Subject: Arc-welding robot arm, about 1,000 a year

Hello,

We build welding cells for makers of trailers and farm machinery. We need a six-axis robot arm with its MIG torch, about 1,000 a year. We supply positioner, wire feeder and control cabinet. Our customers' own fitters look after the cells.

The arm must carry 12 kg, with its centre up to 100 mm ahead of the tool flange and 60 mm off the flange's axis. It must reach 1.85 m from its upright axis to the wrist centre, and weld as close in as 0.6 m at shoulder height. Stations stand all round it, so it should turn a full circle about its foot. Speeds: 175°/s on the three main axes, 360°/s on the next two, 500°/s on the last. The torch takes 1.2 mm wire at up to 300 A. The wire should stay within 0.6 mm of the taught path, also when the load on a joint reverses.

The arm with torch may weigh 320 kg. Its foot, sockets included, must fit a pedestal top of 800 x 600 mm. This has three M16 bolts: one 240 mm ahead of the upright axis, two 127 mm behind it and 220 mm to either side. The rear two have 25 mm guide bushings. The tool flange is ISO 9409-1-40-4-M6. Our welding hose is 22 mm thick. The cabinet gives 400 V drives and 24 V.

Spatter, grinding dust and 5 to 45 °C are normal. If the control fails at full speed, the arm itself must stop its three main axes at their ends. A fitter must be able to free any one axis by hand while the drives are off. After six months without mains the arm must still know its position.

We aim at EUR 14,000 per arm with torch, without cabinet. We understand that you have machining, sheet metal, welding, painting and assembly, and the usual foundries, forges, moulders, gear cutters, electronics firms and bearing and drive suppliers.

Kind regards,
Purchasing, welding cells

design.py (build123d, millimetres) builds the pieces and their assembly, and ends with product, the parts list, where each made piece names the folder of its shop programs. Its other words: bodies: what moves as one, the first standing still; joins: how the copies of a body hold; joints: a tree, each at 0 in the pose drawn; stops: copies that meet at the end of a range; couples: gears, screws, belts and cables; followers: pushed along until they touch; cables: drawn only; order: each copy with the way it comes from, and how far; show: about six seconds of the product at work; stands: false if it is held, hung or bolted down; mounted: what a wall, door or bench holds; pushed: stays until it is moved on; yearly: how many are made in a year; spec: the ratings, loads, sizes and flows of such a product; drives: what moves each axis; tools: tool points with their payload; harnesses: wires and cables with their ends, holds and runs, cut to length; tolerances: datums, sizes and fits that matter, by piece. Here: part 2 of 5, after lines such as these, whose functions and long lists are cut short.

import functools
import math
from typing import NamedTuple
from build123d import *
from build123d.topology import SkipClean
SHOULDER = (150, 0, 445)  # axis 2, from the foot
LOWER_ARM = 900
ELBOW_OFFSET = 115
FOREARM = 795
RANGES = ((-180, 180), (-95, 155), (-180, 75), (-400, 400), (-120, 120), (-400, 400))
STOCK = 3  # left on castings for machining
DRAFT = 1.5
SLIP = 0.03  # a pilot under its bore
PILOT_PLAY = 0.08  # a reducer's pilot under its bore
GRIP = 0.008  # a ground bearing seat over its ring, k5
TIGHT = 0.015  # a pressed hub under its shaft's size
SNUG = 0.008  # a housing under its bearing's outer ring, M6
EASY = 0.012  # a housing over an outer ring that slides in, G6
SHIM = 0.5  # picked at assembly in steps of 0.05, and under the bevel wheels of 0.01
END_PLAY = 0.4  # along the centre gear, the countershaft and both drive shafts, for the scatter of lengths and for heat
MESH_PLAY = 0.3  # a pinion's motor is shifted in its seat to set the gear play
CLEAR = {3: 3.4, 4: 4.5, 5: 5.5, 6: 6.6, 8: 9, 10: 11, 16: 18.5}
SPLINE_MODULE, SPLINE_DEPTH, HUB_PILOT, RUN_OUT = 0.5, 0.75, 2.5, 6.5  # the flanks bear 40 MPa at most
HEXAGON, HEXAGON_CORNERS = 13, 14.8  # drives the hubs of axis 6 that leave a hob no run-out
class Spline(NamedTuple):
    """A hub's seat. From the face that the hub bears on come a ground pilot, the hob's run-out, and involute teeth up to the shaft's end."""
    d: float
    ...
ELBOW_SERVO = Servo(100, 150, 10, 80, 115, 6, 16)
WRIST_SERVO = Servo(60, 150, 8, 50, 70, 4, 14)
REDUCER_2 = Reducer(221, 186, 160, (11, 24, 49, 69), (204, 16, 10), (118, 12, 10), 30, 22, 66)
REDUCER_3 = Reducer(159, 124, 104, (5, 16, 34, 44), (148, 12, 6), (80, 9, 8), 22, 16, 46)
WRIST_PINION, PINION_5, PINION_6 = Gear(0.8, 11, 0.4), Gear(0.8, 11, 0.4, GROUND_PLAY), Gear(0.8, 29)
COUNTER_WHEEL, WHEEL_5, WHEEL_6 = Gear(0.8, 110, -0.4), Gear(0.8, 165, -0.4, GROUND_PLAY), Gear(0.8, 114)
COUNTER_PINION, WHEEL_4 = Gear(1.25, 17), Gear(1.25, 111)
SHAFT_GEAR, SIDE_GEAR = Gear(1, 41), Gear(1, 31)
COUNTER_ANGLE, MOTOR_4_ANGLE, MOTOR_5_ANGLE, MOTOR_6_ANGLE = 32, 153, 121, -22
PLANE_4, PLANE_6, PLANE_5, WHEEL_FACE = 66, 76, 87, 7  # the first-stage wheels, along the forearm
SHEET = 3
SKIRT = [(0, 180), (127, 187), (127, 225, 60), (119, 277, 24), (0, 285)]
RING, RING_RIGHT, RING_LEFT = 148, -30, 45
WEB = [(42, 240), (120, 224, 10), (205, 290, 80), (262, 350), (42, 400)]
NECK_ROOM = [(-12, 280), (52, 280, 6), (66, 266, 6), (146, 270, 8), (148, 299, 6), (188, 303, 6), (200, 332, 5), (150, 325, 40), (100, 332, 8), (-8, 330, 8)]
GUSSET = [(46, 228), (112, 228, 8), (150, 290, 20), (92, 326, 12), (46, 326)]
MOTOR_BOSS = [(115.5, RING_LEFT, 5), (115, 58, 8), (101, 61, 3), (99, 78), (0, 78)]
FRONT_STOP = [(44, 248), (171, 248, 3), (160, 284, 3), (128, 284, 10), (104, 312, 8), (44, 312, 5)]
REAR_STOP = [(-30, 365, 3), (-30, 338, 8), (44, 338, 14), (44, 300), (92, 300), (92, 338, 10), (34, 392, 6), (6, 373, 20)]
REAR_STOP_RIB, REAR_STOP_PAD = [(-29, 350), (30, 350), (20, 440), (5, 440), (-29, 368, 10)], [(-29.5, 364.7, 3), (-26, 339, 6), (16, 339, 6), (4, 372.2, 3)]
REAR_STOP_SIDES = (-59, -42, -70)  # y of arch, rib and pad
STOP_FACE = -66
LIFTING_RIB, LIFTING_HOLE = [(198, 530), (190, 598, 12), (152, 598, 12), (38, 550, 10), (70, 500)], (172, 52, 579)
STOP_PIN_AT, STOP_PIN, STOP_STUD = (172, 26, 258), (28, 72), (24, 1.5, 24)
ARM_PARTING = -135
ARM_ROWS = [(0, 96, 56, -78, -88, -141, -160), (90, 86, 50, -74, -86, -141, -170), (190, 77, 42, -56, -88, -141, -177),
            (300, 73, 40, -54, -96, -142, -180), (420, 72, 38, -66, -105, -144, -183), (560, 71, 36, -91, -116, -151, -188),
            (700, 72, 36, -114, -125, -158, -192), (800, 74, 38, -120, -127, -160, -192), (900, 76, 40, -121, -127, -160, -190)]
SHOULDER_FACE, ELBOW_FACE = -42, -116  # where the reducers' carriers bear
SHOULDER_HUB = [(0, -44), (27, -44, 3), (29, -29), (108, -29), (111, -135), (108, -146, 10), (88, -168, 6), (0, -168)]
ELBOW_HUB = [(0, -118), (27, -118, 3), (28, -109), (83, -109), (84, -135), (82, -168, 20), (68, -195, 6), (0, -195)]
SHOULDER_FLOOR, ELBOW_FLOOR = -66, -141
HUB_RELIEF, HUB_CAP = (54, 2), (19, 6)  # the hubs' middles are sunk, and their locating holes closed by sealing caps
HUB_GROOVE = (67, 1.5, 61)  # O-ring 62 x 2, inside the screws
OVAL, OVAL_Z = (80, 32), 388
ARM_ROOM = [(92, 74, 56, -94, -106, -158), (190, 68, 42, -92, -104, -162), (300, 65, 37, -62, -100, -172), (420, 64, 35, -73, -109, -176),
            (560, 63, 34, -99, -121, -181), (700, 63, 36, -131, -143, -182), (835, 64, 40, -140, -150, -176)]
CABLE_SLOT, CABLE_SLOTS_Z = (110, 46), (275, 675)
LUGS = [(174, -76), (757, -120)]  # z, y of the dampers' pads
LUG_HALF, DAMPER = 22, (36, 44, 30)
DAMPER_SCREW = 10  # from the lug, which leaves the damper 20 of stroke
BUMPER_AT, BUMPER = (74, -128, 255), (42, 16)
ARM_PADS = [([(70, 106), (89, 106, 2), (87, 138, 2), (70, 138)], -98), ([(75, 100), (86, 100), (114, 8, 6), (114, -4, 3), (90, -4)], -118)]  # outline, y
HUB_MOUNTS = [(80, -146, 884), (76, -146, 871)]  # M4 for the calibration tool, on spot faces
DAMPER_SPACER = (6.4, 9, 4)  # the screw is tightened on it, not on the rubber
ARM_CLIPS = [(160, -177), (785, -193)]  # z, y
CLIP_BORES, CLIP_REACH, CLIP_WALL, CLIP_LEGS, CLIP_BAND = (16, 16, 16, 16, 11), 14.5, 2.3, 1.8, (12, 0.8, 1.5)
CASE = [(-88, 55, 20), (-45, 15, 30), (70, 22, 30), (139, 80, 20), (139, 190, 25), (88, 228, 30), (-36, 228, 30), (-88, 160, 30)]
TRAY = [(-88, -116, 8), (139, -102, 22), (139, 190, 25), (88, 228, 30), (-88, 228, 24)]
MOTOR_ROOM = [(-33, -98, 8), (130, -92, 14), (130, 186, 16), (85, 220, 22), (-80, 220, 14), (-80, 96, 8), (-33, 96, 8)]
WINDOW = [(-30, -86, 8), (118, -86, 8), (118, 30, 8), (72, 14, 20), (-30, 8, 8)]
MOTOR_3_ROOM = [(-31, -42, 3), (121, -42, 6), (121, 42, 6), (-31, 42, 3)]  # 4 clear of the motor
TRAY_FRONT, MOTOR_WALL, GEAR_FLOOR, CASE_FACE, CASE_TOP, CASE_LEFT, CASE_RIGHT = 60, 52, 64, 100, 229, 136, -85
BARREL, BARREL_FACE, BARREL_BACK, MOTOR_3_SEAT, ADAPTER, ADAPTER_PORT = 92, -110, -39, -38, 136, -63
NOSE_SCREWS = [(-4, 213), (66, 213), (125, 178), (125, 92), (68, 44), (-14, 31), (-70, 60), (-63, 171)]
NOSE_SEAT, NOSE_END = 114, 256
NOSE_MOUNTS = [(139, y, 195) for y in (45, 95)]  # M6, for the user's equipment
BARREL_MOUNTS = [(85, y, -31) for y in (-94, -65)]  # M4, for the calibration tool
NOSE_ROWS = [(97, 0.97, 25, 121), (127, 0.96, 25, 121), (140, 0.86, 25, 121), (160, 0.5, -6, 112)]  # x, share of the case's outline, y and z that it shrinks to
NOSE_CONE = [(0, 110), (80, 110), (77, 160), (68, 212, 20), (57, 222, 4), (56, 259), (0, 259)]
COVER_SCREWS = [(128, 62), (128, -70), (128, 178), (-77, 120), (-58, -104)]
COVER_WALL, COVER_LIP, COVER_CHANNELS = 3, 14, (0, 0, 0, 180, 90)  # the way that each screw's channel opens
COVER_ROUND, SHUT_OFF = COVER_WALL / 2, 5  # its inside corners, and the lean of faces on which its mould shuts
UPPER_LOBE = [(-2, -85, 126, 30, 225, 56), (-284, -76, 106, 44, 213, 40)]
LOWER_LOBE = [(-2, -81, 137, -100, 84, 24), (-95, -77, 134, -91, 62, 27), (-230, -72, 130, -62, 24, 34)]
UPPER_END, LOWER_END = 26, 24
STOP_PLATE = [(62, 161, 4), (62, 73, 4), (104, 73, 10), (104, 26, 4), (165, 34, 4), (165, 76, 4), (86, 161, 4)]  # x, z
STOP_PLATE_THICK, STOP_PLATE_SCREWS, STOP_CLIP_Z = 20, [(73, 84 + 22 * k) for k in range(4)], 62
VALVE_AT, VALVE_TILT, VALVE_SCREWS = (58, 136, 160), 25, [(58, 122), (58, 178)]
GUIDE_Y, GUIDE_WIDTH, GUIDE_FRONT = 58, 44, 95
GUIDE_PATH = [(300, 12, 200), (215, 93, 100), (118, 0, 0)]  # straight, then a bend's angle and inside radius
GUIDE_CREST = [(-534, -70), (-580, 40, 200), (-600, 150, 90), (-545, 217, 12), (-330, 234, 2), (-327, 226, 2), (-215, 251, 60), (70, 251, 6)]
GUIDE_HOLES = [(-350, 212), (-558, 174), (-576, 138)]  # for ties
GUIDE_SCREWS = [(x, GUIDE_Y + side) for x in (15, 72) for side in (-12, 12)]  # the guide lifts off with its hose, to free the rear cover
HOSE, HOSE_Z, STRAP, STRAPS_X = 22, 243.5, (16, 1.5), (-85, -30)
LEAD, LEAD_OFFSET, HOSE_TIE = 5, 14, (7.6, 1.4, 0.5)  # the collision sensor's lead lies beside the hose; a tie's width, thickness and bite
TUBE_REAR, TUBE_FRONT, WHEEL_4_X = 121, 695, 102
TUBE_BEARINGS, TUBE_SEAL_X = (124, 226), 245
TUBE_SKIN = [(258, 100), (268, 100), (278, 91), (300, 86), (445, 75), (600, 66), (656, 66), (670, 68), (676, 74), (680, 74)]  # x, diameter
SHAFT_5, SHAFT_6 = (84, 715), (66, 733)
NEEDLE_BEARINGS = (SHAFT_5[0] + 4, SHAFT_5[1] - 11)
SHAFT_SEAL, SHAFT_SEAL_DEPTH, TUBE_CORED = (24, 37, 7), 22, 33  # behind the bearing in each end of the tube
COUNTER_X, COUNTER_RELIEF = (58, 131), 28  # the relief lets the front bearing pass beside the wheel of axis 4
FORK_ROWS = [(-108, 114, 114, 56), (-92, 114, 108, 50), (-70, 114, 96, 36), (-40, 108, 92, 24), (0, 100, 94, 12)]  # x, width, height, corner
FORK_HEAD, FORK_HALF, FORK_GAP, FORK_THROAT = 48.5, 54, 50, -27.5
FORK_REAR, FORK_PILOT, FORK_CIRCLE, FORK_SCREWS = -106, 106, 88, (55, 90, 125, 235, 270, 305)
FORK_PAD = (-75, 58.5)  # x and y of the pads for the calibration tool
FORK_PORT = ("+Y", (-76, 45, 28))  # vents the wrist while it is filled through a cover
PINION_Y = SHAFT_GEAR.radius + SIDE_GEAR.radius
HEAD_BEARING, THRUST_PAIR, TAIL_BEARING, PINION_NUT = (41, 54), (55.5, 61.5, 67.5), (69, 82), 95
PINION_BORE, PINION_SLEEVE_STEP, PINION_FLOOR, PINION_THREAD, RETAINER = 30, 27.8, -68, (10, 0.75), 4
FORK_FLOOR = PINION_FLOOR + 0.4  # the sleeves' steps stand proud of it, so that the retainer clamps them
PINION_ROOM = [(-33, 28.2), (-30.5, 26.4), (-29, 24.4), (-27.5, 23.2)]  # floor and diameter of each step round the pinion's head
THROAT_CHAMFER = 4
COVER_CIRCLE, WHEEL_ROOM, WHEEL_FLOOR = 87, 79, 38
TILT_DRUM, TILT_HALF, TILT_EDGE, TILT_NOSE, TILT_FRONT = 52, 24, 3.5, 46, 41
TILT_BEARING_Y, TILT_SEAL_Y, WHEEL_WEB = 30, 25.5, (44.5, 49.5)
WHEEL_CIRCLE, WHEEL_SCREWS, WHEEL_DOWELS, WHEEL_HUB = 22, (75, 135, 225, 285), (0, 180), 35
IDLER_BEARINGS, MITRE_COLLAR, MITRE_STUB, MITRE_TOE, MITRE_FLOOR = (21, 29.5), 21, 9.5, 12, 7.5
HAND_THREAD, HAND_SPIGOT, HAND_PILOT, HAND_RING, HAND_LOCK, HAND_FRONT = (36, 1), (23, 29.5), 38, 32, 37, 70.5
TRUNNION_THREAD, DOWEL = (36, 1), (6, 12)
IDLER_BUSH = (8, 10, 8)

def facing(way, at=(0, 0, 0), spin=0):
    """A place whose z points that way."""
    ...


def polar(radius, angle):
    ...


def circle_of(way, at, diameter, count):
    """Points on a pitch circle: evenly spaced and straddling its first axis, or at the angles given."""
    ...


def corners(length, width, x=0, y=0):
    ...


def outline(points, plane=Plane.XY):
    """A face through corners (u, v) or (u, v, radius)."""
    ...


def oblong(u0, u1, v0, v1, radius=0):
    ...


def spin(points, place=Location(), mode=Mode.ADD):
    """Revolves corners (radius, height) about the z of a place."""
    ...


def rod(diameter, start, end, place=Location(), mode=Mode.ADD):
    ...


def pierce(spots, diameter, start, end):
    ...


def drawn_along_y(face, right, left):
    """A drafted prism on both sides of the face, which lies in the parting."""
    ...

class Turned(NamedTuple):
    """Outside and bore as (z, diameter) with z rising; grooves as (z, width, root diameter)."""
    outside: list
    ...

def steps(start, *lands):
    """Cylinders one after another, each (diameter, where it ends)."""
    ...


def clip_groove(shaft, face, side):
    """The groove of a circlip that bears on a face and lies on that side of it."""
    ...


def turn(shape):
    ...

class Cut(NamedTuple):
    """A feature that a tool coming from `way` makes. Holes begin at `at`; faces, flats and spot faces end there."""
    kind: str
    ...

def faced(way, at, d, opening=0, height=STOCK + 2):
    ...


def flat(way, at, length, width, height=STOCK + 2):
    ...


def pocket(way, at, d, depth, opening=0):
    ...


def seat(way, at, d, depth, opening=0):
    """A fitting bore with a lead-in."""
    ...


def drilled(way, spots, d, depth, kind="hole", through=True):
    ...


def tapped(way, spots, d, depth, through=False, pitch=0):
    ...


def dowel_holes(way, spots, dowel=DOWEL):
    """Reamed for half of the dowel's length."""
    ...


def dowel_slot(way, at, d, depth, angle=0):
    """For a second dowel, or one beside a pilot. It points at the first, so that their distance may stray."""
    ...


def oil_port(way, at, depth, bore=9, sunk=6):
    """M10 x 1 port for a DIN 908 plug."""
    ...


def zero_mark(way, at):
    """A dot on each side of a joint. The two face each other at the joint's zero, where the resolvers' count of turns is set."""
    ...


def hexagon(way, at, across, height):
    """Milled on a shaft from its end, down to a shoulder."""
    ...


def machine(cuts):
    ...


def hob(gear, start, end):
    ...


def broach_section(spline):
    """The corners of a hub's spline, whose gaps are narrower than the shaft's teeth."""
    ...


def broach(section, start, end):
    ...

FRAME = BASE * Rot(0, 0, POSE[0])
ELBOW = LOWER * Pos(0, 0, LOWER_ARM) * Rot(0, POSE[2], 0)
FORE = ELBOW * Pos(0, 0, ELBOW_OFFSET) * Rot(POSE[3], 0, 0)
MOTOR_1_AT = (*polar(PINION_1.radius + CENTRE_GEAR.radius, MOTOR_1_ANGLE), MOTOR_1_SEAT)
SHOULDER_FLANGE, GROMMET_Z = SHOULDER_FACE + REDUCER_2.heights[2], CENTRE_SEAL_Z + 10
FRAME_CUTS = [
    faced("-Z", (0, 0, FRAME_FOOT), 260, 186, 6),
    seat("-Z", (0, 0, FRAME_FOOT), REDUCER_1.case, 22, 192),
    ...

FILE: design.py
def frame_skin():
    with BuildPart() as skin:
        spin(SKIRT)
        with BuildSketch(Plane.XZ, mode=Mode.PRIVATE) as cheek:
            with Locations((SHOULDER[0], SHOULDER[2])):
                Circle(RING - 6)
            add(outline(WEB))
        drawn_along_y(cheek.sketch.face(), RING_RIGHT + 2, RING_LEFT - 2)
        spin([(0, RING_RIGHT - 2), (RING - 1, RING_RIGHT - 2, 6), (RING, 0), (RING - 2, RING_LEFT, 10), *MOTOR_BOSS], facing("+Y", SHOULDER))
        drawn_along_y(outline(GUSSET, Plane.XZ), 0, 74)
        drawn_along_y(outline(LIFTING_RIB, Plane.XZ), 0, LIFTING_HOLE[1] + 2)
        drawn_along_y(outline(FRONT_STOP, Plane.XZ), STOP_FACE - 2, 0)
        for shape, side in zip((REAR_STOP, REAR_STOP_RIB, REAR_STOP_PAD), REAR_STOP_SIDES):
            drawn_along_y(outline(shape, Plane.XZ), side, 0)
        x, y, z = STOP_PIN_AT
        drawn_along_y(outline(oblong(x - 34, x + 25, z - STOCK, z + 50, 6), Plane.XZ), -14, y + 24)
        x, y, z = MOTOR_1_AT
        shelf = [(x + 73, z + 5, 3), (x - 75, z + 5, 3), (x - 75, z - 32, 10), (x - 36, z - 72, 20), (x + 73, z - 80)]
        drawn_along_y(outline(shelf, Plane.XZ), y - 73, y + 73)
        x, _, z = SHOULDER
        drawn_along_y(outline(oblong(x + RING - 14, x + RING + 4, z - 32, z - 6, 3), Plane.XZ), -6, RING_LEFT - 4)  # calibration pad
    return skin.part


def frame_cores():
    """The rooms of both reducers and of the neck between them, with their prints."""
    with BuildPart() as lower:
        spin([(0, 140), (97, 148), (97, 250, 2), (35, 250), (35, 300), (0, 303)])
        drawn_along_y(outline(NECK_ROOM, Plane.XZ), -16, 30)
        rod(44, -57, -8, Pos(MOTOR_1_AT))
    with BuildPart() as upper:
        spin([(0, -60), (106, -60), (108, SHOULDER_FLANGE - STOCK), (90, SHOULDER_FLANGE - STOCK), (89, 50, 6), (31, 50), (29, 105), (0, 105)],
             facing("+Y", SHOULDER))
    return [lower.part, upper.part]


def make_frame():
    with BuildPart() as frame:
        add(frame_skin())
        add(frame_cores(), mode=Mode.SUBTRACT)
        machine(FRAME_CUTS)
    return frame.part


STOP_PIN_SHAPE = Turned(steps(-STOP_STUD[2], (STOP_STUD[0], 0), (42, 10), STOP_PIN), grooves=[(-4, 4, 21.7)], edge=1.5)
STOP_PIN_CUTS = [flat(way, (x, 0, 5), 40, 20) for way, x in (("+X", 18), ("-X", -18))]  # for a 36 mm spanner


def make_stop_pin():
    with BuildPart() as pin:
        turn(STOP_PIN_SHAPE)
        machine(STOP_PIN_CUTS)
    return pin.part


# ================================================================ lower arm
DAMPER_PADS, DAMPER_SPOTS = ([(side * (LUG_HALF + x), y, z) for z, y in LUGS for side in (1, -1)] for x in (DAMPER[0] / 2, DAMPER_SCREW))
SHOULDER_SCREWS = circle_of("+Y", (0, SHOULDER_FACE, 0), *REDUCER_2.output_screws[:2])
ELBOW_SCREWS = circle_of("+Y", (0, ELBOW_FACE, LOWER_ARM), *REDUCER_3.output_screws[:2])
HUB_HOLES = drilled("-Y", [(0, SHOULDER_FLOOR + HUB_RELIEF[1], 0), (0, ELBOW_FLOOR + HUB_RELIEF[1], LOWER_ARM)], HUB_CAP[0], 24, "ream")
HUB_GROOVES = [Cut("groove", "+Y", at, *HUB_GROOVE) for at in ((0, SHOULDER_FACE, 0), (0, ELBOW_FACE, LOWER_ARM))]
HUB_SEATS = [seat("+Y", (0, SHOULDER_FACE + 10, 0), REDUCER_2.carrier, 10, 60), seat("+Y", (0, ELBOW_FACE + 4, LOWER_ARM), REDUCER_3.carrier, 4, 60)]
ARM_CUTS = [
    faced("+Y", (0, SHOULDER_FACE + 10, 0), 222, 60),
    faced("+Y", (0, ELBOW_FACE + 4, LOWER_ARM), 172, 60),
    *HUB_SEATS,
    *HUB_GROOVES,
    flat("+Y", (BUMPER_AT[0] + 12, BUMPER_AT[1] - 23.5, BUMPER_AT[2]), 24, 64, 47),
    *[flat("+Y", at, DAMPER[0], DAMPER[1] + 4, DAMPER[2] + 10) for at in DAMPER_PADS],
    *drilled("+Y", SHOULDER_SCREWS, CLEAR[10], SHOULDER_FACE - SHOULDER_FLOOR + STOCK),
    *drilled("+Y", ELBOW_SCREWS, CLEAR[8], ELBOW_FACE - ELBOW_FLOOR + STOCK),
    *tapped("+Y", DAMPER_SPOTS, 6, 12),
    faced("-Y", (0, SHOULDER_FLOOR, 0), 140, 60),
    faced("-Y", (0, ELBOW_FLOOR, LOWER_ARM), 98, 60),
    *[flat("-Y", (5, y, z), 44, 26) for z, y in ARM_CLIPS],
    *tapped("-Y", [(CLIP_REACH, y, z) for z, y in ARM_CLIPS], 5, 9.5),
    *tapped("+X", [BUMPER_AT], 6, 15, True),
    *[Cut("spot", "+X", at, 8, 5) for at in HUB_MOUNTS],
    *tapped("+X", HUB_MOUNTS, 4, 8),
    zero_mark("+X", (SHOULDER_HUB[3][0] + 0.3, SHOULDER_FACE + 4, 0)),
    zero_mark("-X", (-ELBOW_HUB[3][0] - 0.4, ELBOW_FACE, LOWER_ARM))]


def mirrored(side, z):
    return outline(side + [(-x, *rest) for x, *rest in side[::-1]], Plane.XY.offset(z))


def arm_skin():
    parting = Plane(facing("+Y", (0, ARM_PARTING, 0)))
    with BuildPart() as skin:
        loft([mirrored([(half - 9, back, 12), (half - 0.03 * (ARM_PARTING - ridge), ridge), (half, ARM_PARTING),
                        (half - 0.04 * (crease - ARM_PARTING), crease, 5), (flat_half, belly, 14)], z)
              for z, half, flat_half, belly, crease, ridge, back in ARM_ROWS])
        spin(SHOULDER_HUB, facing("+Y", spin=90))
        spin(ELBOW_HUB, facing("+Y", (0, 0, LOWER_ARM), -90))
        for z, y in LUGS:
            reach, high = LUG_HALF + DAMPER[0] + 2, DAMPER[1] / 2 + 3
            extrude(outline(oblong(-reach, reach, -z - high, -z + high, 8), parting), y + 2 - ARM_PARTING, taper=DRAFT)
            extrude(outline(oblong(-LUG_HALF - 4, LUG_HALF + 4, -z - high + 1, -z + high - 1, 6), parting), y + DAMPER[2] - ARM_PARTING, taper=DRAFT)
        for z, y in ARM_CLIPS:
            extrude(outline(oblong(-16, 26, z - 12, z + 12, 8), Plane.XZ.offset(-y - 8)), 10, taper=8)
        x, y, z = BUMPER_AT
        drawn_along_y(outline(oblong(x - 14, x + 3, z - 23, z + 23, 3), Plane.XZ.offset(-ARM_PARTING)), y - 23 - ARM_PARTING, y + 23 - ARM_PARTING)
        for shape, side in ARM_PADS:
            drawn_along_y(outline(shape, Plane.XZ.offset(-ARM_PARTING)), -6, side - ARM_PARTING)
    return skin.part


def arm_cores():
    """The cable way, with its prints through the oval and both cable slots, and the two screw wells"""
    with BuildPart() as core:
        loft([mirrored([(half - 8, back, 7), (half, crease, 6), (flat_half, belly, 8)], z) for z, half, flat_half, belly, crease, back in ARM_ROOM])
        for (length, width), z, way, start, reach in ((OVAL, OVAL_Z, "+Y", -90, 60), *((CABLE_SLOT, z, "-Y", -160, 60) for z in CABLE_SLOTS_Z)):
            slot = oblong(-width / 2, width / 2, -length / 2, length / 2, width / 2 - 0.5)
            extrude(outline(slot, Plane(facing(way, (0, start, z)))), reach, taper=DRAFT)
    with BuildPart() as wells:
        for z, radius, floor, hub in ((0, 76, SHOULDER_FLOOR, SHOULDER_HUB), (LOWER_ARM, 55, ELBOW_FLOOR, ELBOW_HUB)):
            mouth = hub[-1][1]
            relief = [(0, floor + HUB_RELIEF[1]), (HUB_RELIEF[0] / 2 - 3, floor + HUB_RELIEF[1]), (HUB_RELIEF[0] / 2 + 2, floor - STOCK)]
            spin([*relief, (radius, floor - STOCK, 5), (radius + 3, mouth + 6), (radius + 2, mouth - 34), (0, mouth - 34)], facing("+Y", (0, 0, z)))
    return [core.part, *wells.solids()]


def make_lower_arm():
    with BuildPart() as arm:
        add(arm_skin())
        add(arm_cores(), mode=Mode.SUBTRACT)
        machine(HUB_HOLES + ARM_CUTS)
    return arm.part


def buffer(shape, height):
    hole, floor = (DAMPER_SPACER[1] - 0.3) / 2, DAMPER_SPACER[2]
    with BuildPart() as block:
        extrude(outline(shape), height, taper=2)
        fillet(block.edges().group_by(Axis.Z)[-1], 2.5)
        spin([(0, 0), (hole, 0), (hole, floor), (6.5, floor), (7, height), (0, height)], mode=Mode.SUBTRACT)
    return block.part


def make_damper():
    """Its flat back, at -x, lies against the lug."""
    back, tip, y = -DAMPER_SCREW, DAMPER[0] - DAMPER_SCREW, DAMPER[1] / 2
    return buffer([(back, -y, 8), (tip - 14, -y, 8), (tip, -10, 6), (tip, 10, 6), (tip - 14, y, 8), (back, y, 8)], DAMPER[2])


def make_bumper():
    half = BUMPER[0] / 2
    return buffer(oblong(-half, half, -half, half, 7), BUMPER[1])


# ================================================================ elbow
def beside(centre, distance, angle):
    y, z = polar(distance, angle)
    return (centre[0] + y, centre[1] + z)


AXIS_4 = (0, ELBOW_OFFSET)
COUNTER = beside(AXIS_4, WHEEL_4.radius + COUNTER_PINION.radius, COUNTER_ANGLE)
WRIST_MOTORS = [beside(COUNTER, COUNTER_WHEEL.radius + WRIST_PINION.radius, MOTOR_4_ANGLE),
                beside(AXIS_4, WHEEL_5.radius + WRIST_PINION.radius, MOTOR_5_ANGLE),
                beside(AXIS_4, WHEEL_6.radius + PINION_6.radius, MOTOR_6_ANGLE)]
SUMP = ((88, 106), 27)
ELBOW_FLANGE = ELBOW_FACE + REDUCER_3.heights[2]
ADAPTER_RIM = ELBOW_FLANGE + 8
ELBOW_BRACKET = (0, 20, -86)
# The gear case and reducer 3 have two ports each, to fill and vent, and with the arm turned over to drain
ELBOW_PORTS = [("+Y", (84, CASE_LEFT, 136)), ("+Z", (76, 16, 224)), *[(way, (side * (ADAPTER / 2 - 1), ADAPTER_PORT, 0)) for way, side in (("-X", -1), ("+X", 1))]]
HOUSING_CUTS = [
    flat("+X", (CASE_FACE, 25, 121), 236, 222),
    seat("+X", (GEAR_FLOOR, *COUNTER), 22 + EASY, 6 + END_PLAY),
    pocket("+X", (COUNTER_X[0] - END_PLAY, *COUNTER), 18, 1),
    *tapped("+X", [(CASE_FACE, *at) for at in NOSE_SCREWS], 6, 13),
    *[Cut("spot", "+X", at, 8, 5) for at in BARREL_MOUNTS],
    *tapped("+X", BARREL_MOUNTS, 4, 5),
    *drilled("+X", [(CASE_FACE, *at) for at in ((-34, 208), (98, 68))], 6, 9, "ream", False),
    *[flat("-X", (MOTOR_WALL, *at), 66, 66, 3) for at in WRIST_MOTORS],
    *[seat("-X", (MOTOR_WALL, *at), WRIST_SERVO.pilot + MESH_PLAY, 4) for at in WRIST_MOTORS],
    *drilled("-X", [(MOTOR_WALL, *at) for at in WRIST_MOTORS[:2]], 16, GEAR_FLOOR - MOTOR_WALL),
    pocket("-X", (MOTOR_WALL + 4, *WRIST_MOTORS[2]), 27, GEAR_FLOOR - MOTOR_WALL - 3),
    *tapped("-X", [p for at in WRIST_MOTORS for p in circle_of("-X", (MOTOR_WALL, *at), WRIST_SERVO.circle, 4)], 4, 7.2),
    *tapped("-X", [*[(0, *at) for at in COVER_SCREWS], ELBOW_BRACKET], 5, 11),
    faced("-Y", (0, BARREL_FACE, 0), 2 * BARREL + 6, 126, 8),
    pocket("-Y", (0, BARREL_FACE, 0), REDUCER_3.flange + 2, ADAPTER_RIM - BARREL_FACE, 126),
    seat("-Y", (0, ADAPTER_RIM, 0), ADAPTER, 48, 126),
    *tapped("-Y", circle_of("+Y", (0, ADAPTER_RIM, 0), *REDUCER_3.case_screws[:2]), 6, 16),
    flat("-Y", (84, CASE_RIGHT, 117), 52, 96),
    *tapped("-Y", [(x, CASE_RIGHT, z) for x, z in STOP_PLATE_SCREWS], 10, 22),
    flat("+Y", (46, CASE_LEFT, 150), 110, 96),
    *tapped("+Y", [(x, CASE_LEFT, z) for x, z in VALVE_SCREWS], 5, 11),
    flat("+Z", (48, GUIDE_Y, CASE_TOP), 120, GUIDE_WIDTH + 12),
    *[cut for x, y in GUIDE_SCREWS for cut in tapped("+Z", [(x, y, CASE_TOP)], 6, 11, x < MOTOR_WALL)],
    *oil_port(*ELBOW_PORTS[0], 34),
    *oil_port(*ELBOW_PORTS[1], 36),
    *[pocket(way, (math.copysign(BARREL, x), y, z), 18, 26) for way, (x, y, z) in ELBOW_PORTS[2:]],  # the ways to the motor adapter's oil plugs
    zero_mark("-X", (-BARREL, BARREL_FACE + 4, 0))]
NOSE_DOWELS = [cut.at for cut in HOUSING_CUTS if cut.kind == "ream"]
DOWEL_LINE = Vector(NOSE_DOWELS[1]) - NOSE_DOWELS[0]


def housing_skin():
    with BuildPart() as skin:
        extrude(outline(TRAY, Plane.YZ), CASE_FACE + STOCK, taper=DRAFT)
        chin = [(-120, 85), *CASE[1:3], (170, 106), (170, -140), (-120, -140)]
        loft([outline([(y, z + lift, *r) for y, z, *r in chin], Plane.YZ.offset(x)) for x, lift in ((TRAY_FRONT, 0), (CASE_FACE + 5, 3))], mode=Mode.SUBTRACT)
        shoulder = [(-114, 126), (-10, 262), (-140, 262)]
        loft([outline([(y - 0.8 * out, z + 0.6 * out) for y, z in shoulder], Plane.YZ.offset(x)) for x, out in ((MOTOR_WALL, 32), (80, -2), (CASE_FACE + 5, -2.7))],
             ruled=True, mode=Mode.SUBTRACT)
        extrude(outline(oblong(GUIDE_Y - 25, GUIDE_Y + 25, CASE_TOP - 12, CASE_TOP + 4.5, 4), Plane.YZ), GUIDE_FRONT, taper=DRAFT)  # pad for the cable guide
        spin([(0, BARREL_FACE - 9), (BARREL, BARREL_FACE - 2), (BARREL, BARREL_BACK - 2, 4), (0, BARREL_BACK + 3)], facing("+Y", spin=90))
        for at, radius in ((AXIS_4, 73), (COUNTER, 47), SUMP, (WRIST_MOTORS[0], 14), (WRIST_MOTORS[1], 12)):  # gear room
            spin([(0, 0), (radius, 0, 2), (radius + 1.2, 42), (0, 42)], facing("+X", (GEAR_FLOOR, *at)), Mode.SUBTRACT)
        extrude(outline(oblong(-76, -51, 58, 170), Plane.YZ.offset(GEAR_FLOOR - 1)), 20, taper=DRAFT)  # boss for the stop plate's screws
    return skin.part


def housing_core():
    """The motor room, less its screw bosses, with the barrel's bore and the window.
    Motor 3 is changed by drawing it 16 off its seat and swinging it out to the rear"""
    with BuildPart() as core:
        extrude(outline(MOTOR_ROOM, Plane.YZ), MOTOR_WALL - 2, taper=DRAFT)
        for at, radius in (*((at, 7) for at in COVER_SCREWS), ((ELBOW_BRACKET[1], ELBOW_BRACKET[2] - 5), 12)):
            spin([(0, 0), (radius, 0), (radius + 1.4, MOTOR_WALL), (0, MOTOR_WALL)], facing("+X", (0, *at)), Mode.SUBTRACT)
        spin([(0, -148), (65, -143), (65, -26), (0, -21)], facing("+Y", spin=90))
        extrude(outline(WINDOW, Plane.YZ.offset(MOTOR_WALL - 3)), 24, taper=2)
        extrude(outline(MOTOR_3_ROOM, Plane.YZ.offset(MOTOR_WALL - 4)), 6, taper=2)
    return core.part


def make_elbow_housing():
    with BuildPart() as housing:
        add(housing_skin())
        add(housing_core(), mode=Mode.SUBTRACT)
        machine(HOUSING_CUTS)
    return housing.part


NOSE_CUTS = [
    flat("-X", (CASE_FACE, 25, 121), 236, 222),
    seat("-X", (TUBE_REAR, *AXIS_4), 100 - SNUG, TUBE_BEARINGS[0] + 16 - TUBE_REAR, 88),
    pocket("-X", (TUBE_REAR, *COUNTER), COUNTER_RELIEF, COUNTER_X[1] - 6 - TUBE_REAR),
    seat("-X", (COUNTER_X[1] - 6, *COUNTER), 22 + EASY, 6),
    pocket("-X", (COUNTER_X[1], *COUNTER), 18, 1),
    *drilled("-X", [(CASE_FACE, *at) for at in NOSE_SCREWS], CLEAR[6], NOSE_SEAT - CASE_FACE),
    *drilled("-X", NOSE_DOWELS[:1], 6, 9, "ream", False),
    dowel_slot("-X", NOSE_DOWELS[1], 6, 9, -math.degrees(math.atan2(DOWEL_LINE.Z, DOWEL_LINE.Y))),
    faced("+X", (NOSE_END, *AXIS_4), 118, 86),
    seat("+X", (NOSE_END, *AXIS_4), 100 - SNUG, NOSE_END - TUBE_BEARINGS[1], 88),
    *[Cut("spot", "+X", (NOSE_SEAT, *at), 16 if math.dist(at, AXIS_4) > 90 else 12, 34) for at in NOSE_SCREWS],  # narrower beside the gear room
    *[Cut("spot", "+X", at, 12, 16) for at in NOSE_MOUNTS],
    *tapped("+X", NOSE_MOUNTS, 6, 10),
    zero_mark("+Z", (NOSE_END - 4, 0, ELBOW_OFFSET + NOSE_CONE[-2][0] + 0.3))]


def nose_skin():
    with BuildPart() as skin:
        loft([outline([(y + (u - y) * part, z + (v - z) * part, r * part) for u, v, r in CASE], Plane.YZ.offset(x)) for x, part, y, z in NOSE_ROWS], ruled=True)
        spin(NOSE_CONE, facing("+X", (0, *AXIS_4)))
    return skin.part


def nose_core():
    with BuildPart() as core:
        spin([(0, 100), (44, 100), (45, TUBE_REAR), (45, 146), (64, 156, 6), (58, 204, 6), (45, 216), (45, 259), (43, 285), (0, 285)], facing("+X", (0, *AXIS_4)))
        for at, radius in ((AXIS_4, 74), (COUNTER, 40), SUMP):  # gear room
            spin([(0, 70), (radius - 0.5, 70), (radius + 0.5, NOSE_ROWS[0][0]), (radius - 0.5, TUBE_REAR, 2), (0, TUBE_REAR)], facing("+X", (0, *at)))
    return core.part


def make_nose():
    with BuildPart() as nose:
        add(nose_skin())
        add(nose_core(), mode=Mode.SUBTRACT)
        machine(NOSE_CUTS)
    return nose.part


def lobe(rows, edge, wall):
    """One hump of the rear cover, closed by an end with a round edge."""
    with BuildPart() as hump:
        loft([outline(oblong(right + wall, left - wall, low + wall, top - wall, r - wall), Plane.YZ.offset(x + wall * (x == rows[-1][0])))
              for x, right, left, low, top, r in rows], ruled=True)
        fillet(hump.edges().group_by(Axis.X)[0], edge - wall)
    return hump.part


def cover_lobes(wall):
    """Both humps, rounded in the cleft between them and along the screws' channels."""
    def round_seams(radius):
        fillet([edge for edge in lobes.edges(Select.NEW) if edge.center().X < -COVER_WALL], radius)

    with BuildPart() as lobes:
        add(lobe(UPPER_LOBE, UPPER_END, wall))
        add(lobe(LOWER_LOBE, LOWER_END, wall))
        round_seams(COVER_ROUND + wall)
        for at, angle in zip(COVER_SCREWS, COVER_CHANNELS):
            plane, half = Plane(facing("-X", (0, *at), angle)), 6.3 + wall
            loft([outline(oblong(-r, 40, -r, r, 4 + wall), plane.offset(z)) for z, r in ((0, half), (290, half + 5.2))], ruled=True, mode=Mode.SUBTRACT)
            if at != COVER_SCREWS[-1]:  # the last one only dents the wall
                round_seams(COVER_ROUND)
    return lobes.part


@functools.cache
def cover_body(wall=0):
    """The outside of the rear cover, or with a wall the room in it."""
    floor, lip = COVER_WALL - wall, COVER_LIP - wall
    with BuildPart() as body:
        with BuildSketch(Plane.YZ) as rim:
            add(outline(TRAY))
            if wall:
                offset(amount=-wall)
        extrude(-rim.sketch.face(), lip, taper=DRAFT)
        if wall:
            fillet(body.edges().group_by(Axis.X)[0], COVER_ROUND)
        add(cover_lobes(wall))
        if not wall:
            fillet(body.edges(Select.NEW), COVER_ROUND)
        for at in COVER_SCREWS:
            spin([(0, floor), (5.5 + wall, floor, 0 if wall else 1), (5.85 + wall, lip + 2), (0, lip + 2)], facing("-X", (0, *at)), Mode.SUBTRACT)
    return body.part

def cover_openings(reach=100):
    """The screw holes, and the notch round the barrel, which runs out so far to the side."""
    radius = BARREL + 1.5
    (flank, depth), mouth = polar(radius, SHUT_OFF), radius / math.cos(math.radians(SHUT_OFF))
    with BuildPart() as openings:
        with BuildSketch(Plane.XZ.offset(reach)):
            with BuildLine():
                Polyline((-depth, flank), (0, mouth), (0, -mouth), (-depth, -flank))
                ThreePointArc((-depth, -flank), (-radius, 0), (-depth, flank))
            make_face()
        extrude(amount=66 - reach)
        for at in COVER_SCREWS:
            rod(CLEAR[5], -1, COVER_WALL, facing("-X", (0, *at)))
    return openings.part


def make_rear_cover():
    with BuildPart() as cover:
        add(cover_body())
        add(cover_body(COVER_WALL), mode=Mode.SUBTRACT)
        add(cover_openings(), mode=Mode.SUBTRACT)
    return cover.part


STOP_PLATE_CUTS = tapped("+X", [(STOP_PLATE[4][0], STOP_CLIP_Z - CLIP_REACH, STOP_PLATE_THICK / 2)], 5, 11)


def make_stop_plate():
    """Meets the upper dampers at both ends of axis 3, and carries the harness's clip."""
    with BuildPart() as plate:
        extrude(outline(STOP_PLATE), STOP_PLATE_THICK)
        machine(STOP_PLATE_CUTS)
    return plate.part


STOP_PLATE_CUTS += drilled("+Z", [(*at, STOP_PLATE_THICK) for at in STOP_PLATE_SCREWS], CLEAR[10], STOP_PLATE_THICK)
MOTOR_ADAPTER = Turned(steps(ELBOW_FLANGE, (REDUCER_3.flange, ADAPTER_RIM), (ADAPTER - PILOT_PLAY, MOTOR_3_SEAT)),
                       steps(ELBOW_FLANGE, (REDUCER_3.case, -70), (116, -56), (ELBOW_SERVO.pilot, MOTOR_3_SEAT)))
ADAPTER_CUTS = [*tapped("+Z", circle_of("+Z", (0, 0, MOTOR_3_SEAT), ELBOW_SERVO.circle, 4), 6, 12),
                *drilled("-Z", circle_of("+Z", (0, 0, ELBOW_FLANGE), *REDUCER_3.case_screws[:2]), CLEAR[6], 8),
                *[cut for way, (x, z, _) in ELBOW_PORTS[2:] for cut in (Cut("spot", way, (x, 0, z), 16, 2), *tapped(way, [(x, 0, z)], 10, 9.5, True, 1))]]


def make_motor_adapter():
    with BuildPart() as adapter:
        turn(MOTOR_ADAPTER)
        machine(ADAPTER_CUTS)
    return adapter.part


# ================================================================ cable guide
def guide_line(lift):
    """The corners (x, z, radius) of the guide's floor, so far above its underside."""
    x, z, angle, line, lost = GUIDE_FRONT, CASE_TOP + lift, 180, [], 0
    line.append((x, z))
    for straight, bend, radius in GUIDE_PATH:
        tangent = (radius + lift) * math.tan(math.radians(bend / 2))
        x, z = beside((x, z), lost + straight + tangent, angle)
        line.append((x, z, radius + lift if bend else 0))
        angle, lost = angle + bend, tangent
    return line


def make_guide_floor():
    with BuildPart() as floor:
        extrude(outline(guide_line(0) + guide_line(SHEET)[::-1], Plane.XZ), GUIDE_WIDTH / 2, both=True)
        pierce([(x, y - GUIDE_Y) for x, y in GUIDE_SCREWS], CLEAR[6], CASE_TOP, CASE_TOP + SHEET)
    return floor.part


def make_guide_cheek():
    with BuildPart() as cheek:
        with BuildSketch():
            add(outline(guide_line(0) + GUIDE_CREST))
            with Locations((-536, 146)):
                SlotOverall(56, 10, rotation=58, mode=Mode.SUBTRACT)
            with Locations(*GUIDE_HOLES):
                Circle(2.5, mode=Mode.SUBTRACT)
        extrude(amount=SHEET)
    return cheek.part


def make_hose_strap():
    half, crest, (width, thick) = GUIDE_WIDTH / 2 + SHEET, GUIDE_CREST[-1][1], STRAP
    loop = outline([(-half, CASE_TOP), (half, CASE_TOP), (half, crest), (0, HOSE_Z + HOSE / 2 + 0.2, HOSE / 2), (-half, crest)])
    with BuildPart() as strap:
        with BuildSketch(Plane.YZ):
            add(loop)
            offset(amount=thick)
            add(loop, mode=Mode.SUBTRACT)
        extrude(amount=width / 2, both=True)
    return strap.part


# Body, link and place of each tie: z along the hose, x toward the sensor's lead
HOSE_TIES = [(body, link, Location(Plane(at, Vector(along).cross(Vector(side).cross(Vector(along))), along))) for body, link, at, along, side in (
    ("frame", FRAME, (282, 241, 390), (-0.06, -0.19, 1), (0, 1, 0)), ("frame", FRAME, (243, 174, 746), (-0.16, -0.2, 1), (0, 1, 0)),
    ("elbow", ELBOW, (-365, GUIDE_Y, 254), (1, 0, -0.02), (0, 1, 0)), ("elbow", ELBOW, (60, GUIDE_Y, 247), (1, 0.02, 0.15), (0, 1, 0)),
    ("forearm", FORE, (341, 100, 63), (0.87, 0.16, -0.46), (0, 1, -1)), ("forearm", FORE, (723, 131, 40), (0.95, -0.25, 0.19), (0, 0, -1)))]


def make_hose_tie():
    width, thick, bite = HOSE_TIE
    with BuildPart() as tie:
        with BuildSketch():
            for grow, mode in ((thick - bite, Mode.ADD), (-bite, Mode.SUBTRACT)):
                large, small, angle = HOSE / 2 + grow, LEAD / 2 + grow, math.degrees(math.acos((HOSE - LEAD) / 2 / LEAD_OFFSET))
                arcs = [Edge.make_circle(large, start_angle=angle, end_angle=360 - angle), Pos(LEAD_OFFSET, 0) * Edge.make_circle(small, start_angle=-angle, end_angle=angle)]
                add(Face(Wire([*arcs, *(Edge.make_line(arcs[k] @ 1, arcs[1 - k] @ 0) for k in (0, 1))])), mode=mode)
        extrude(amount=width / 2, both=True)
        with Locations((-HOSE / 2 - 2.5, 0)):
            Box(5, 7, 10)
    return tie.part


# ================================================================ forearm
TUBE_FLANGE = FOREARM + FORK_REAR - 0.2
# The front bearing is pressed on over a relieved length; the rear one slides, and is clamped by the wheel
TUBE_SEATS = steps(TUBE_REAR, (70 - SNUG, TUBE_BEARINGS[0] + 18), (68, TUBE_BEARINGS[1] - 2), (70 + GRIP, TUBE_BEARINGS[1] + 16), (80, TUBE_SKIN[0][0]))
TUBE_HEAD = steps(TUBE_SKIN[-1][0], (114, TUBE_FLANGE), (FORK_PILOT - SNUG, TUBE_FRONT))
SHAFT_SEALS = (TUBE_REAR + SHAFT_SEAL_DEPTH, TUBE_FRONT - SHAFT_SEAL_DEPTH)
TUBE_ROOM = [(TUBE_REAR + 26, TUBE_CORED), (160, 52), (250, 54), (300, 68), (445, 61), (600, 52), (650, 50), (TUBE_FRONT - 26, TUBE_CORED)]
# The outer shaft's rear bearing locates it; the outer ring of its front bearing slides
TUBE = Turned(TUBE_SEATS + TUBE_SKIN + TUBE_HEAD,
              [*steps(TUBE_REAR, (42 - SNUG, TUBE_REAR + 12), (SHAFT_SEAL[1], SHAFT_SEALS[0])), (SHAFT_SEALS[0], TUBE_CORED), *TUBE_ROOM,
               (SHAFT_SEALS[1], TUBE_CORED), *steps(SHAFT_SEALS[1], (SHAFT_SEAL[1], TUBE_FRONT - 12 - END_PLAY), (42 + EASY, TUBE_FRONT))],
              [(TUBE_FRONT - 4.65, 2.65, FORK_PILOT - 3.1)])
WHEEL_4_SCREWS = circle_of("+Z", (0, 0, TUBE_REAR), 56, 8)
TUBE_CUTS = [*tapped("-Z", WHEEL_4_SCREWS, 6, 13), zero_mark("+Y", (0, TUBE_SKIN[0][1] / 2, TUBE_SKIN[0][0] + 3)),
             *drilled("+Z", circle_of("+Z", (0, 0, TUBE_FRONT), FORK_CIRCLE, FORK_SCREWS), CLEAR[6], TUBE_FRONT - TUBE_SKIN[-1][0])]


def make_forearm_tube():
    with BuildPart() as tube:
        turn(TUBE)
        machine(TUBE_CUTS)
    return tube.part


# ================================================================ wrist
def both_sides(feature):
    return [cut for way, side in (("+Y", 1), ("-Y", -1)) for cut in feature(way, side)]


JOINT_FACE = TUBE_FRONT - FOREARM
GEAR_ROOM, RETAINER_SCREWS = (66, 54), corners(46, 38)
FORK_CUTS = [
    faced("-X", (FORK_REAR, 0, 0), 120),
    seat("-X", (FORK_REAR, 0, 0), FORK_PILOT, JOINT_FACE - FORK_REAR),
    flat("-X", (FORK_FLOOR, 0, 0), *GEAR_ROOM, 2.5),
    *[cut for y in (PINION_Y, -PINION_Y) for cut in (pocket("-X", (JOINT_FACE, y, 0), SIDE_GEAR.tip + 0.8, FORK_FLOOR - JOINT_FACE),
                                                     seat("-X", (FORK_FLOOR, y, 0), PINION_BORE - SNUG, -HEAD_BEARING[0] - FORK_FLOOR),
                                                     *[Cut("spot", "-X", (floor, y, 0), size, floor - top)
                                                       for (top, _), (floor, size) in zip([(-HEAD_BEARING[0], 0), *PINION_ROOM], PINION_ROOM)])],
    *tapped("-X", circle_of("+X", (JOINT_FACE, 0, 0), FORK_CIRCLE, FORK_SCREWS), 6, 12),
    *tapped("-X", [(FORK_FLOOR, *at) for at in RETAINER_SCREWS], 4, 9),
    *both_sides(lambda way, side: [
        faced(way, (0, side * FORK_HALF, 0), 2 * FORK_HEAD + 2),
        seat(way, (0, side * FORK_HALF, 0), WHEEL_ROOM, FORK_HALF - WHEEL_FLOOR, 44),
        seat(way, (0, side * WHEEL_FLOOR, 0), 52 - SNUG, WHEEL_FLOOR - TILT_BEARING_Y, 44),
        seat(way, (0, side * TILT_BEARING_Y, 0), 47, 6, 44),
        flat(way, (FORK_PAD[0], side * FORK_PAD[1], 0), 26, 38),
        *tapped(way, circle_of(way, (0, side * FORK_HALF, 0), COVER_CIRCLE, 8), 4, 8.5),
        *tapped(way, [(FORK_PAD[0], side * FORK_PAD[1], z) for z in (-10, 10)], 4, 4.5)]),
    *oil_port(*FORK_PORT, 13, sunk=12),
    zero_mark("+X", (FORK_HEAD, -FORK_GAP / 2 - 3, 0))]


def fork_skin():
    with BuildPart() as skin:
        loft([outline(oblong(-w / 2, w / 2, -h / 2, h / 2, r), Plane.YZ.offset(x)) for x, w, h, r in FORK_ROWS])
        rod(2 * FORK_HEAD, -FORK_HALF - 1, FORK_HALF + 1, facing("+Y", spin=180))
        extrude(outline(oblong(FORK_PAD[0] - 9, FORK_PAD[0] + 9, -15, 15, 3), Plane.XZ), FORK_PAD[1] + 1, both=True)
        back = FORK_THROAT - 70 * math.tan(math.radians(RANGES[4][1] - 90))
        gap = extrude(outline([(60, -70), (60, 70), (back, 70), (FORK_THROAT, 0, 8), (back, -70)], Plane.XZ), FORK_GAP / 2, both=True, mode=Mode.PRIVATE)
        rims = gap.edges().group_by(Axis.Y)
        add(gap.chamfer(THROAT_CHAMFER, None, rims[0] + rims[-1]), mode=Mode.SUBTRACT)
    return skin.part


def fork_slides():
    """What the wax die's three slides leave free: the gear room with its well and the pinions' bores, and the bores of both cheeks"""
    rear, floor, (wide, high) = facing("+X"), PINION_FLOOR - STOCK / 2, (side / 2 + 1 for side in GEAR_ROOM)
    with BuildPart() as room:
        rod(FORK_PILOT - STOCK, FORK_ROWS[0][0], JOINT_FACE - STOCK / 2, rear)
        extrude(outline(oblong(-wide - 10, wide + 10, -high, high, 14), Plane.YZ.offset(FORK_REAR)), floor - FORK_REAR)
        rod(70, FORK_REAR, floor, rear)
        loft([outline(oblong(-16, 16, -z, z, 6), Plane.YZ.offset(x)) for x, z in ((floor, 30), (-52, 30), (-39, 8))], ruled=True)
        for place in (facing("+X", (0, y, 0)) for y in (PINION_Y, -PINION_Y)):
            for size, end in ((31, floor), (PINION_BORE - STOCK, -HEAD_BEARING[0] - STOCK)):
                rod(size, FORK_REAR, end, place)
    with BuildPart() as cheek:
        rod(WHEEL_ROOM - STOCK, WHEEL_FLOOR + STOCK / 2, FORK_HALF + 4)
        rod(47 - STOCK, FORK_GAP / 2, FORK_HALF)
    return {"-X": room.part, **{way: facing(way) * cheek.part for way in ("+Y", "-Y")}}


def make_wrist_fork():
    with BuildPart() as fork:
        add(fork_skin())
        add(list(fork_slides().values()), mode=Mode.SUBTRACT)
        machine(FORK_CUTS)
    return fork.part


TRUNNION_FOOT, HOLLOW_SEAT, HOLLOW_THREAD, HOLLOW_FOOT = (TILT_HALF - depth for depth in (5, 2, 3.5, 7.5))
TILT_CUTS = [
    faced("+X", (TILT_FRONT, 0, 0), TILT_NOSE + 4),
    seat("+X", (TILT_FRONT, 0, 0), HAND_PILOT, TILT_FRONT - HAND_SPIGOT[1] + 0.5),
    pocket("+X", (HAND_SPIGOT[1] - 0.5, 0, 0), HAND_THREAD[0] - HAND_THREAD[1], 8.5),
    Cut("thread", "+X", (HAND_SPIGOT[1] - 0.5, 0, 0), HAND_THREAD[0], 7, HAND_THREAD[1]),
    pocket("+X", (MITRE_COLLAR, 0, 0), 33, MITRE_COLLAR - MITRE_FLOOR),
    *tapped("-Z", [(HAND_LOCK, 0, -TILT_NOSE / 2)], 4, (TILT_NOSE - HAND_PILOT) / 2 + 0.5, True),
    seat("+Y", (0, TILT_HALF, 0), 40, TILT_HALF - HOLLOW_SEAT),
    seat("+Y", (0, HOLLOW_SEAT, 0), TRUNNION_THREAD[0] + 0.1, HOLLOW_SEAT - HOLLOW_THREAD),
    pocket("+Y", (0, HOLLOW_THREAD, 0), TRUNNION_THREAD[0] - TRUNNION_THREAD[1], 7.5),
    Cut("thread", "+Y", (0, HOLLOW_THREAD, 0), TRUNNION_THREAD[0], 5.5, TRUNNION_THREAD[1]),
    pocket("+Y", (0, HOLLOW_THREAD - 7.5, 0), 33, HOLLOW_THREAD - 7.5 - MITRE_FLOOR),
    *drilled("+Y", [(0, MITRE_FLOOR, 0)], *IDLER_BUSH[1:], "ream", False),
    seat("-Y", (0, -TILT_HALF, 0), 35, TILT_HALF - TRUNNION_FOOT),
    *tapped("-Y", circle_of("-Y", (0, -TRUNNION_FOOT, 0), WHEEL_CIRCLE, WHEEL_SCREWS), 5, 11),
    *dowel_holes("-Y", [(-WHEEL_CIRCLE / 2, -TRUNNION_FOOT, 0)])]


def tilt_skin():
    with BuildPart() as skin:
        spin([(0, -TILT_HALF), (TILT_DRUM / 2, -TILT_HALF, TILT_EDGE), (TILT_DRUM / 2, TILT_HALF, TILT_EDGE), (0, TILT_HALF)], facing("+Y", spin=180))
        rod(TILT_NOSE, 0, TILT_FRONT + 1, facing("+X"))
    return skin.part


def make_tilt_body():
    with BuildPart() as body:
        add(tilt_skin())
        machine(TILT_CUTS)
    return body.part


COVER_TOP, COVER_ROOF = FORK_HALF + 7, FORK_HALF + 1.5
COVER_SPIGOT, COVER_RING = FORK_HALF - 3.8, FORK_HALF - 1.8
SIDE_COVER = Turned([*steps(COVER_SPIGOT, (WHEEL_ROOM - SLIP, FORK_HALF), (2 * FORK_HEAD - 1, FORK_HALF + 3.5)), (COVER_TOP, 84)],
                    steps(COVER_SPIGOT, (74, COVER_ROOF), (9, COVER_TOP)), [(COVER_RING - 1, 2, WHEEL_ROOM - 2.3)])
SIDE_COVER_CUTS = [*[Cut("spot", "+Z", at, 12, 5) for circle in (COVER_CIRCLE + 4, COVER_CIRCLE - 5) for at in circle_of("+Z", (0, 0, FORK_HALF + 3), circle, 8)],
                   *drilled("+Z", circle_of("+Z", (0, 0, FORK_HALF + 3), COVER_CIRCLE, 8), CLEAR[4], 3),
                   *tapped("+Z", [(0, 0, COVER_TOP)], 10, 5.5, True, 1)]


def make_wrist_cover():
    with BuildPart() as cover:
        turn(SIDE_COVER)
        machine(SIDE_COVER_CUTS)
    return cover.part


# ================================================================ gearing in the elbow
def wheel_blank(gear, plane, hub, spline, clip, face=WHEEL_FACE):
    """Its hub reaches from the spline's face to the circlip."""
    (start, end), pilot, splined = sorted((spline.face, clip)), spline.d - TIGHT, spline.d - 2 * SPLINE_DEPTH
    lands = [(hub, plane)] * (start < plane) + [(gear.tip, plane + face)] + [(hub, end)] * (end > plane + face)
    first, second = (pilot, splined) if start == spline.face else (splined, pilot)
    return Turned(steps(start, *lands), steps(start, (first, spline.beyond(HUB_PILOT + RUN_OUT)), (second, end)), edge=0.3)


def splined_wheel(blank, gear, spline):
    teeth = [z for z, d in blank.outside if d == gear.tip]
    with BuildPart() as wheel:
        turn(blank)
        broach(broach_section(spline), *spline.teeth)
        hob(gear, *teeth)
    return wheel.part


def splined_shaft(blank, *splines):
    turn(blank)
    for spline in splines:
        hob(spline.gear, *spline.teeth)


COUNTER_SPLINE = Spline(15, PLANE_4 + 18, GEAR_FLOOR)
OUTER_SPLINES = [Spline(20, face, end) for face, end in zip((TUBE_REAR, TUBE_FRONT), SHAFT_5)]
INNER_SPLINES = [Spline(10, face, end) for face, end in zip((SHAFT_5[0] - 1, SHAFT_5[1] + 1), SHAFT_6)]
OUTER_CLIPS, INNER_CLIPS = ((rear + 3, front - 3) for rear, front in (SHAFT_5, SHAFT_6))
COUNTER_WHEEL_BLANK = wheel_blank(COUNTER_WHEEL, PLANE_4, 24, COUNTER_SPLINE, PLANE_4)
WHEEL_5_BLANK = wheel_blank(WHEEL_5, PLANE_5, 28, OUTER_SPLINES[0], OUTER_CLIPS[0])
WHEEL_6_BLANK = wheel_blank(WHEEL_6, PLANE_6, 20, INNER_SPLINES[0], INNER_CLIPS[0])
WHEEL_4_BLANK = Turned(steps(WHEEL_4_X, (WHEEL_4.tip, WHEEL_4_X + 16), (79, TUBE_BEARINGS[0] - SHIM)),
                       steps(WHEEL_4_X, (36, TUBE_REAR), (70, TUBE_BEARINGS[0] - SHIM)), edge=0.3)  # the shim preloads the tube's bearings
WHEEL_4_CUTS = drilled("-Z", [(x, y, WHEEL_4_X) for x, y, _ in WHEEL_4_SCREWS], CLEAR[6], TUBE_REAR - WHEEL_4_X)
COUNTER_TEETH = (WHEEL_4_X - 1, WHEEL_4_X + 17)
COUNTERSHAFT = Turned(steps(COUNTER_X[0], (10 + GRIP, GEAR_FLOOR), (15 + GRIP, COUNTER_SPLINE.face), (18, COUNTER_TEETH[0]), (COUNTER_PINION.tip, COUNTER_TEETH[1]),
                            (13.5, COUNTER_X[1] - 6), (10 + GRIP, COUNTER_X[1])), grooves=[clip_groove(15, PLANE_4, -1), COUNTER_SPLINE.relief], edge=0.3)
SEAL_LAND = [(12, SHAFT_SEAL[0] - 1.5), (15, SHAFT_SEAL[0]), (SHAFT_SEAL_DEPTH + 1, SHAFT_SEAL[0]), (SHAFT_SEAL_DEPTH + 2, 25)]  # from each end of the tube
OUTER_SHAFT = Turned([*steps(SHAFT_5[0], (20 + GRIP, TUBE_REAR + 12)), *[(TUBE_REAR + z, d) for z, d in SEAL_LAND],
                      *[(TUBE_FRONT - z, d) for z, d in SEAL_LAND[::-1]], *steps(TUBE_FRONT - 12, (20 + GRIP, SHAFT_5[1]))],
                     steps(SHAFT_5[0], (14 - GRIP, NEEDLE_BEARINGS[0] + 10), (12, NEEDLE_BEARINGS[1]), (14 - GRIP, SHAFT_5[1])),
                     [groove for spline, clip, side in zip(OUTER_SPLINES, OUTER_CLIPS, (-1, 1)) for groove in (clip_groove(20, clip, side), spline.relief)])
INNER_SHAFT = Turned(steps(SHAFT_6[0], (10, SHAFT_6[1])),
                     grooves=[groove for spline, clip, side in zip(INNER_SPLINES, INNER_CLIPS, (-1, 1)) for groove in (clip_groove(10, clip, side), spline.relief)])


def make_axis_4_wheel():
    with BuildPart() as wheel:
        turn(WHEEL_4_BLANK)
        machine(WHEEL_4_CUTS)
        hob(WHEEL_4, WHEEL_4_X, WHEEL_4_X + 16)
    return wheel.part


def make_countershaft():
    with BuildPart() as shaft:
        splined_shaft(COUNTERSHAFT, COUNTER_SPLINE)
        hob(COUNTER_PINION, *COUNTER_TEETH)
    return shaft.part


def make_counter_wheel():
    return splined_wheel(COUNTER_WHEEL_BLANK, COUNTER_WHEEL, COUNTER_SPLINE)


def make_axis_5_wheel():
    return splined_wheel(WHEEL_5_BLANK, WHEEL_5, OUTER_SPLINES[0])


def make_axis_6_wheel():
    return splined_wheel(WHEEL_6_BLANK, WHEEL_6, INNER_SPLINES[0])


def make_outer_shaft():
    with BuildPart() as shaft:
        splined_shaft(OUTER_SHAFT, *OUTER_SPLINES)
    return shaft.part


def make_inner_shaft():
    with BuildPart() as shaft:
        splined_shaft(INNER_SHAFT, *INNER_SPLINES)
    return shaft.part


# ================================================================ gearing in the wrist
FACE_5, FACE_6 = 12, 6
PINION_SPLINE = Spline(12, PINION_NUT - 18, PINION_NUT)  # from the pinion's apex


def side_gear_blank(start, plane, face):
    """Its hub clamps the inner rings of the pinion's bearings."""
    lands = [(17, plane), (SIDE_GEAR.tip, plane + face)] + [(18, PINION_NUT)] * (plane + face < PINION_NUT)
    return Turned(steps(start, *lands), steps(start, (PINION_SPLINE.d - TIGHT, PINION_SPLINE.teeth[0]), (PINION_SPLINE.d - 2 * SPLINE_DEPTH, PINION_NUT)), edge=0.3)


GEAR_5_BLANK = wheel_blank(SHAFT_GEAR, OUTER_CLIPS[1] - FACE_5, 28, OUTER_SPLINES[1], OUTER_CLIPS[1], FACE_5)
GEAR_6_BLANK = wheel_blank(SHAFT_GEAR, INNER_SPLINES[1].face, 20, INNER_SPLINES[1], INNER_CLIPS[1], FACE_6)
SIDE_5_BLANK = side_gear_blank(TAIL_BEARING[1], FOREARM - OUTER_CLIPS[1], FACE_5)
SIDE_6_BLANK = side_gear_blank(TAIL_BEARING[0], FOREARM - INNER_SPLINES[1].face - FACE_6, FACE_6)
PINION_SPACER = Turned(*(steps(THRUST_PAIR[2], (d, TAIL_BEARING[0])) for d in (16, 12.2)), edge=0.3)  # between the inner rings
BEARING_SPACER = Turned(*(steps(HEAD_BEARING[1], (d, THRUST_PAIR[0])) for d in (PINION_BORE - 0.1, 21)), edge=0.3)  # between the outer rings
SLEEVE_FIT, PAIR_SEAT, TAIL_SEAT = PINION_BORE - 0.02, 24 - SNUG, 24 - 0.025  # ground; the thin tail stretches over its ring
# A sleeve's lip clamps the outer rings. The long one leaves the pair free all round, so that the needles carry the tooth forces of axis 5.
SHORT_SLEEVE, LONG_SLEEVE = (Turned(steps(THRUST_PAIR[0] + 0.2, (SLEEVE_FIT, -PINION_FLOOR), (PINION_SLEEVE_STEP, lands[-1][1])),
                                    steps(THRUST_PAIR[0] + 0.2, *lands), edge=0.3)
                             for lands in ([(PAIR_SEAT, THRUST_PAIR[2]), (21, RETAINER - PINION_FLOOR)],
                                           [(24.2, THRUST_PAIR[2]), (21, TAIL_BEARING[0]), (TAIL_SEAT, TAIL_BEARING[1])]))
BEARING_FACE, WHEEL_SEAT, TRUNNION_RING = TILT_BEARING_Y + 7, WHEEL_WEB[0] - SHIM, TRUNNION_FOOT + 2.5
WHEEL_PILOT = (12 - SNUG, WHEEL_WEB[1] - 0.5)
WHEEL_DOWEL_SPOTS = circle_of("+Z", (0, 0, WHEEL_SEAT), WHEEL_CIRCLE, WHEEL_DOWELS)
TRUNNION = Turned(steps(TRUNNION_FOOT, (35 - SNUG, TILT_HALF + 0.5), (40 + GRIP, BEARING_FACE), (44, WHEEL_SEAT), WHEEL_PILOT),
                  grooves=[(TRUNNION_RING - 1, 2, 32.6)])  # O-ring 32 x 1.5
TRUNNION_CUTS = [*drilled("-Z", circle_of("+Z", (0, 0, TRUNNION_FOOT), WHEEL_CIRCLE, WHEEL_SCREWS), CLEAR[5], WHEEL_SEAT - TRUNNION_FOOT),
                 *dowel_holes("-Z", [(-WHEEL_CIRCLE / 2, 0, TRUNNION_FOOT)]), *dowel_holes("+Z", WHEEL_DOWEL_SPOTS)]
# It is screwed into the tilt body until its pilot seats; the shim under its collar is picked to preload both tilt bearings by 0.03.
HOLLOW_TOP = WHEEL_SEAT - 1
HOLLOW_TRUNNION = Turned(steps(HOLLOW_FOOT, (TRUNNION_THREAD[0], HOLLOW_SEAT), (40 - SNUG, TILT_HALF + 0.5), (40 + GRIP, BEARING_FACE + SHIM), (46, HOLLOW_TOP)),
                         [(HOLLOW_FOOT, 32), *steps(HOLLOW_FOOT + 2, (28 - SNUG, IDLER_BEARINGS[0] + 7), (25.5, IDLER_BEARINGS[1]), (28 - SNUG, BEARING_FACE),
                                                    (WHEEL_HUB + 1, HOLLOW_TOP))],
                         [(HOLLOW_THREAD, HOLLOW_SEAT - HOLLOW_THREAD, 34.5)], 0.3)  # O-ring 34 x 1
HOLLOW_CUTS = [hexagon("+Z", (0, 0, HOLLOW_TOP - 4), 41, 4)]  # for a socket
MITRE_BACK = MITRE_COLLAR - SHIM  # a shim behind each mitre gear sets their play
MITRE_SEAT = steps(MITRE_STUB, (12, MITRE_TOE), (HEXAGON_CORNERS, MITRE_BACK))
MITRE_DRIVE, MITRE_GROOVE = hexagon("-Z", (0, 0, MITRE_BACK + SHIM), HEXAGON, MITRE_BACK + SHIM - MITRE_TOE), clip_groove(12, MITRE_TOE, -1)
IDLER_FLANGE = WHEEL_SEAT - 6.5
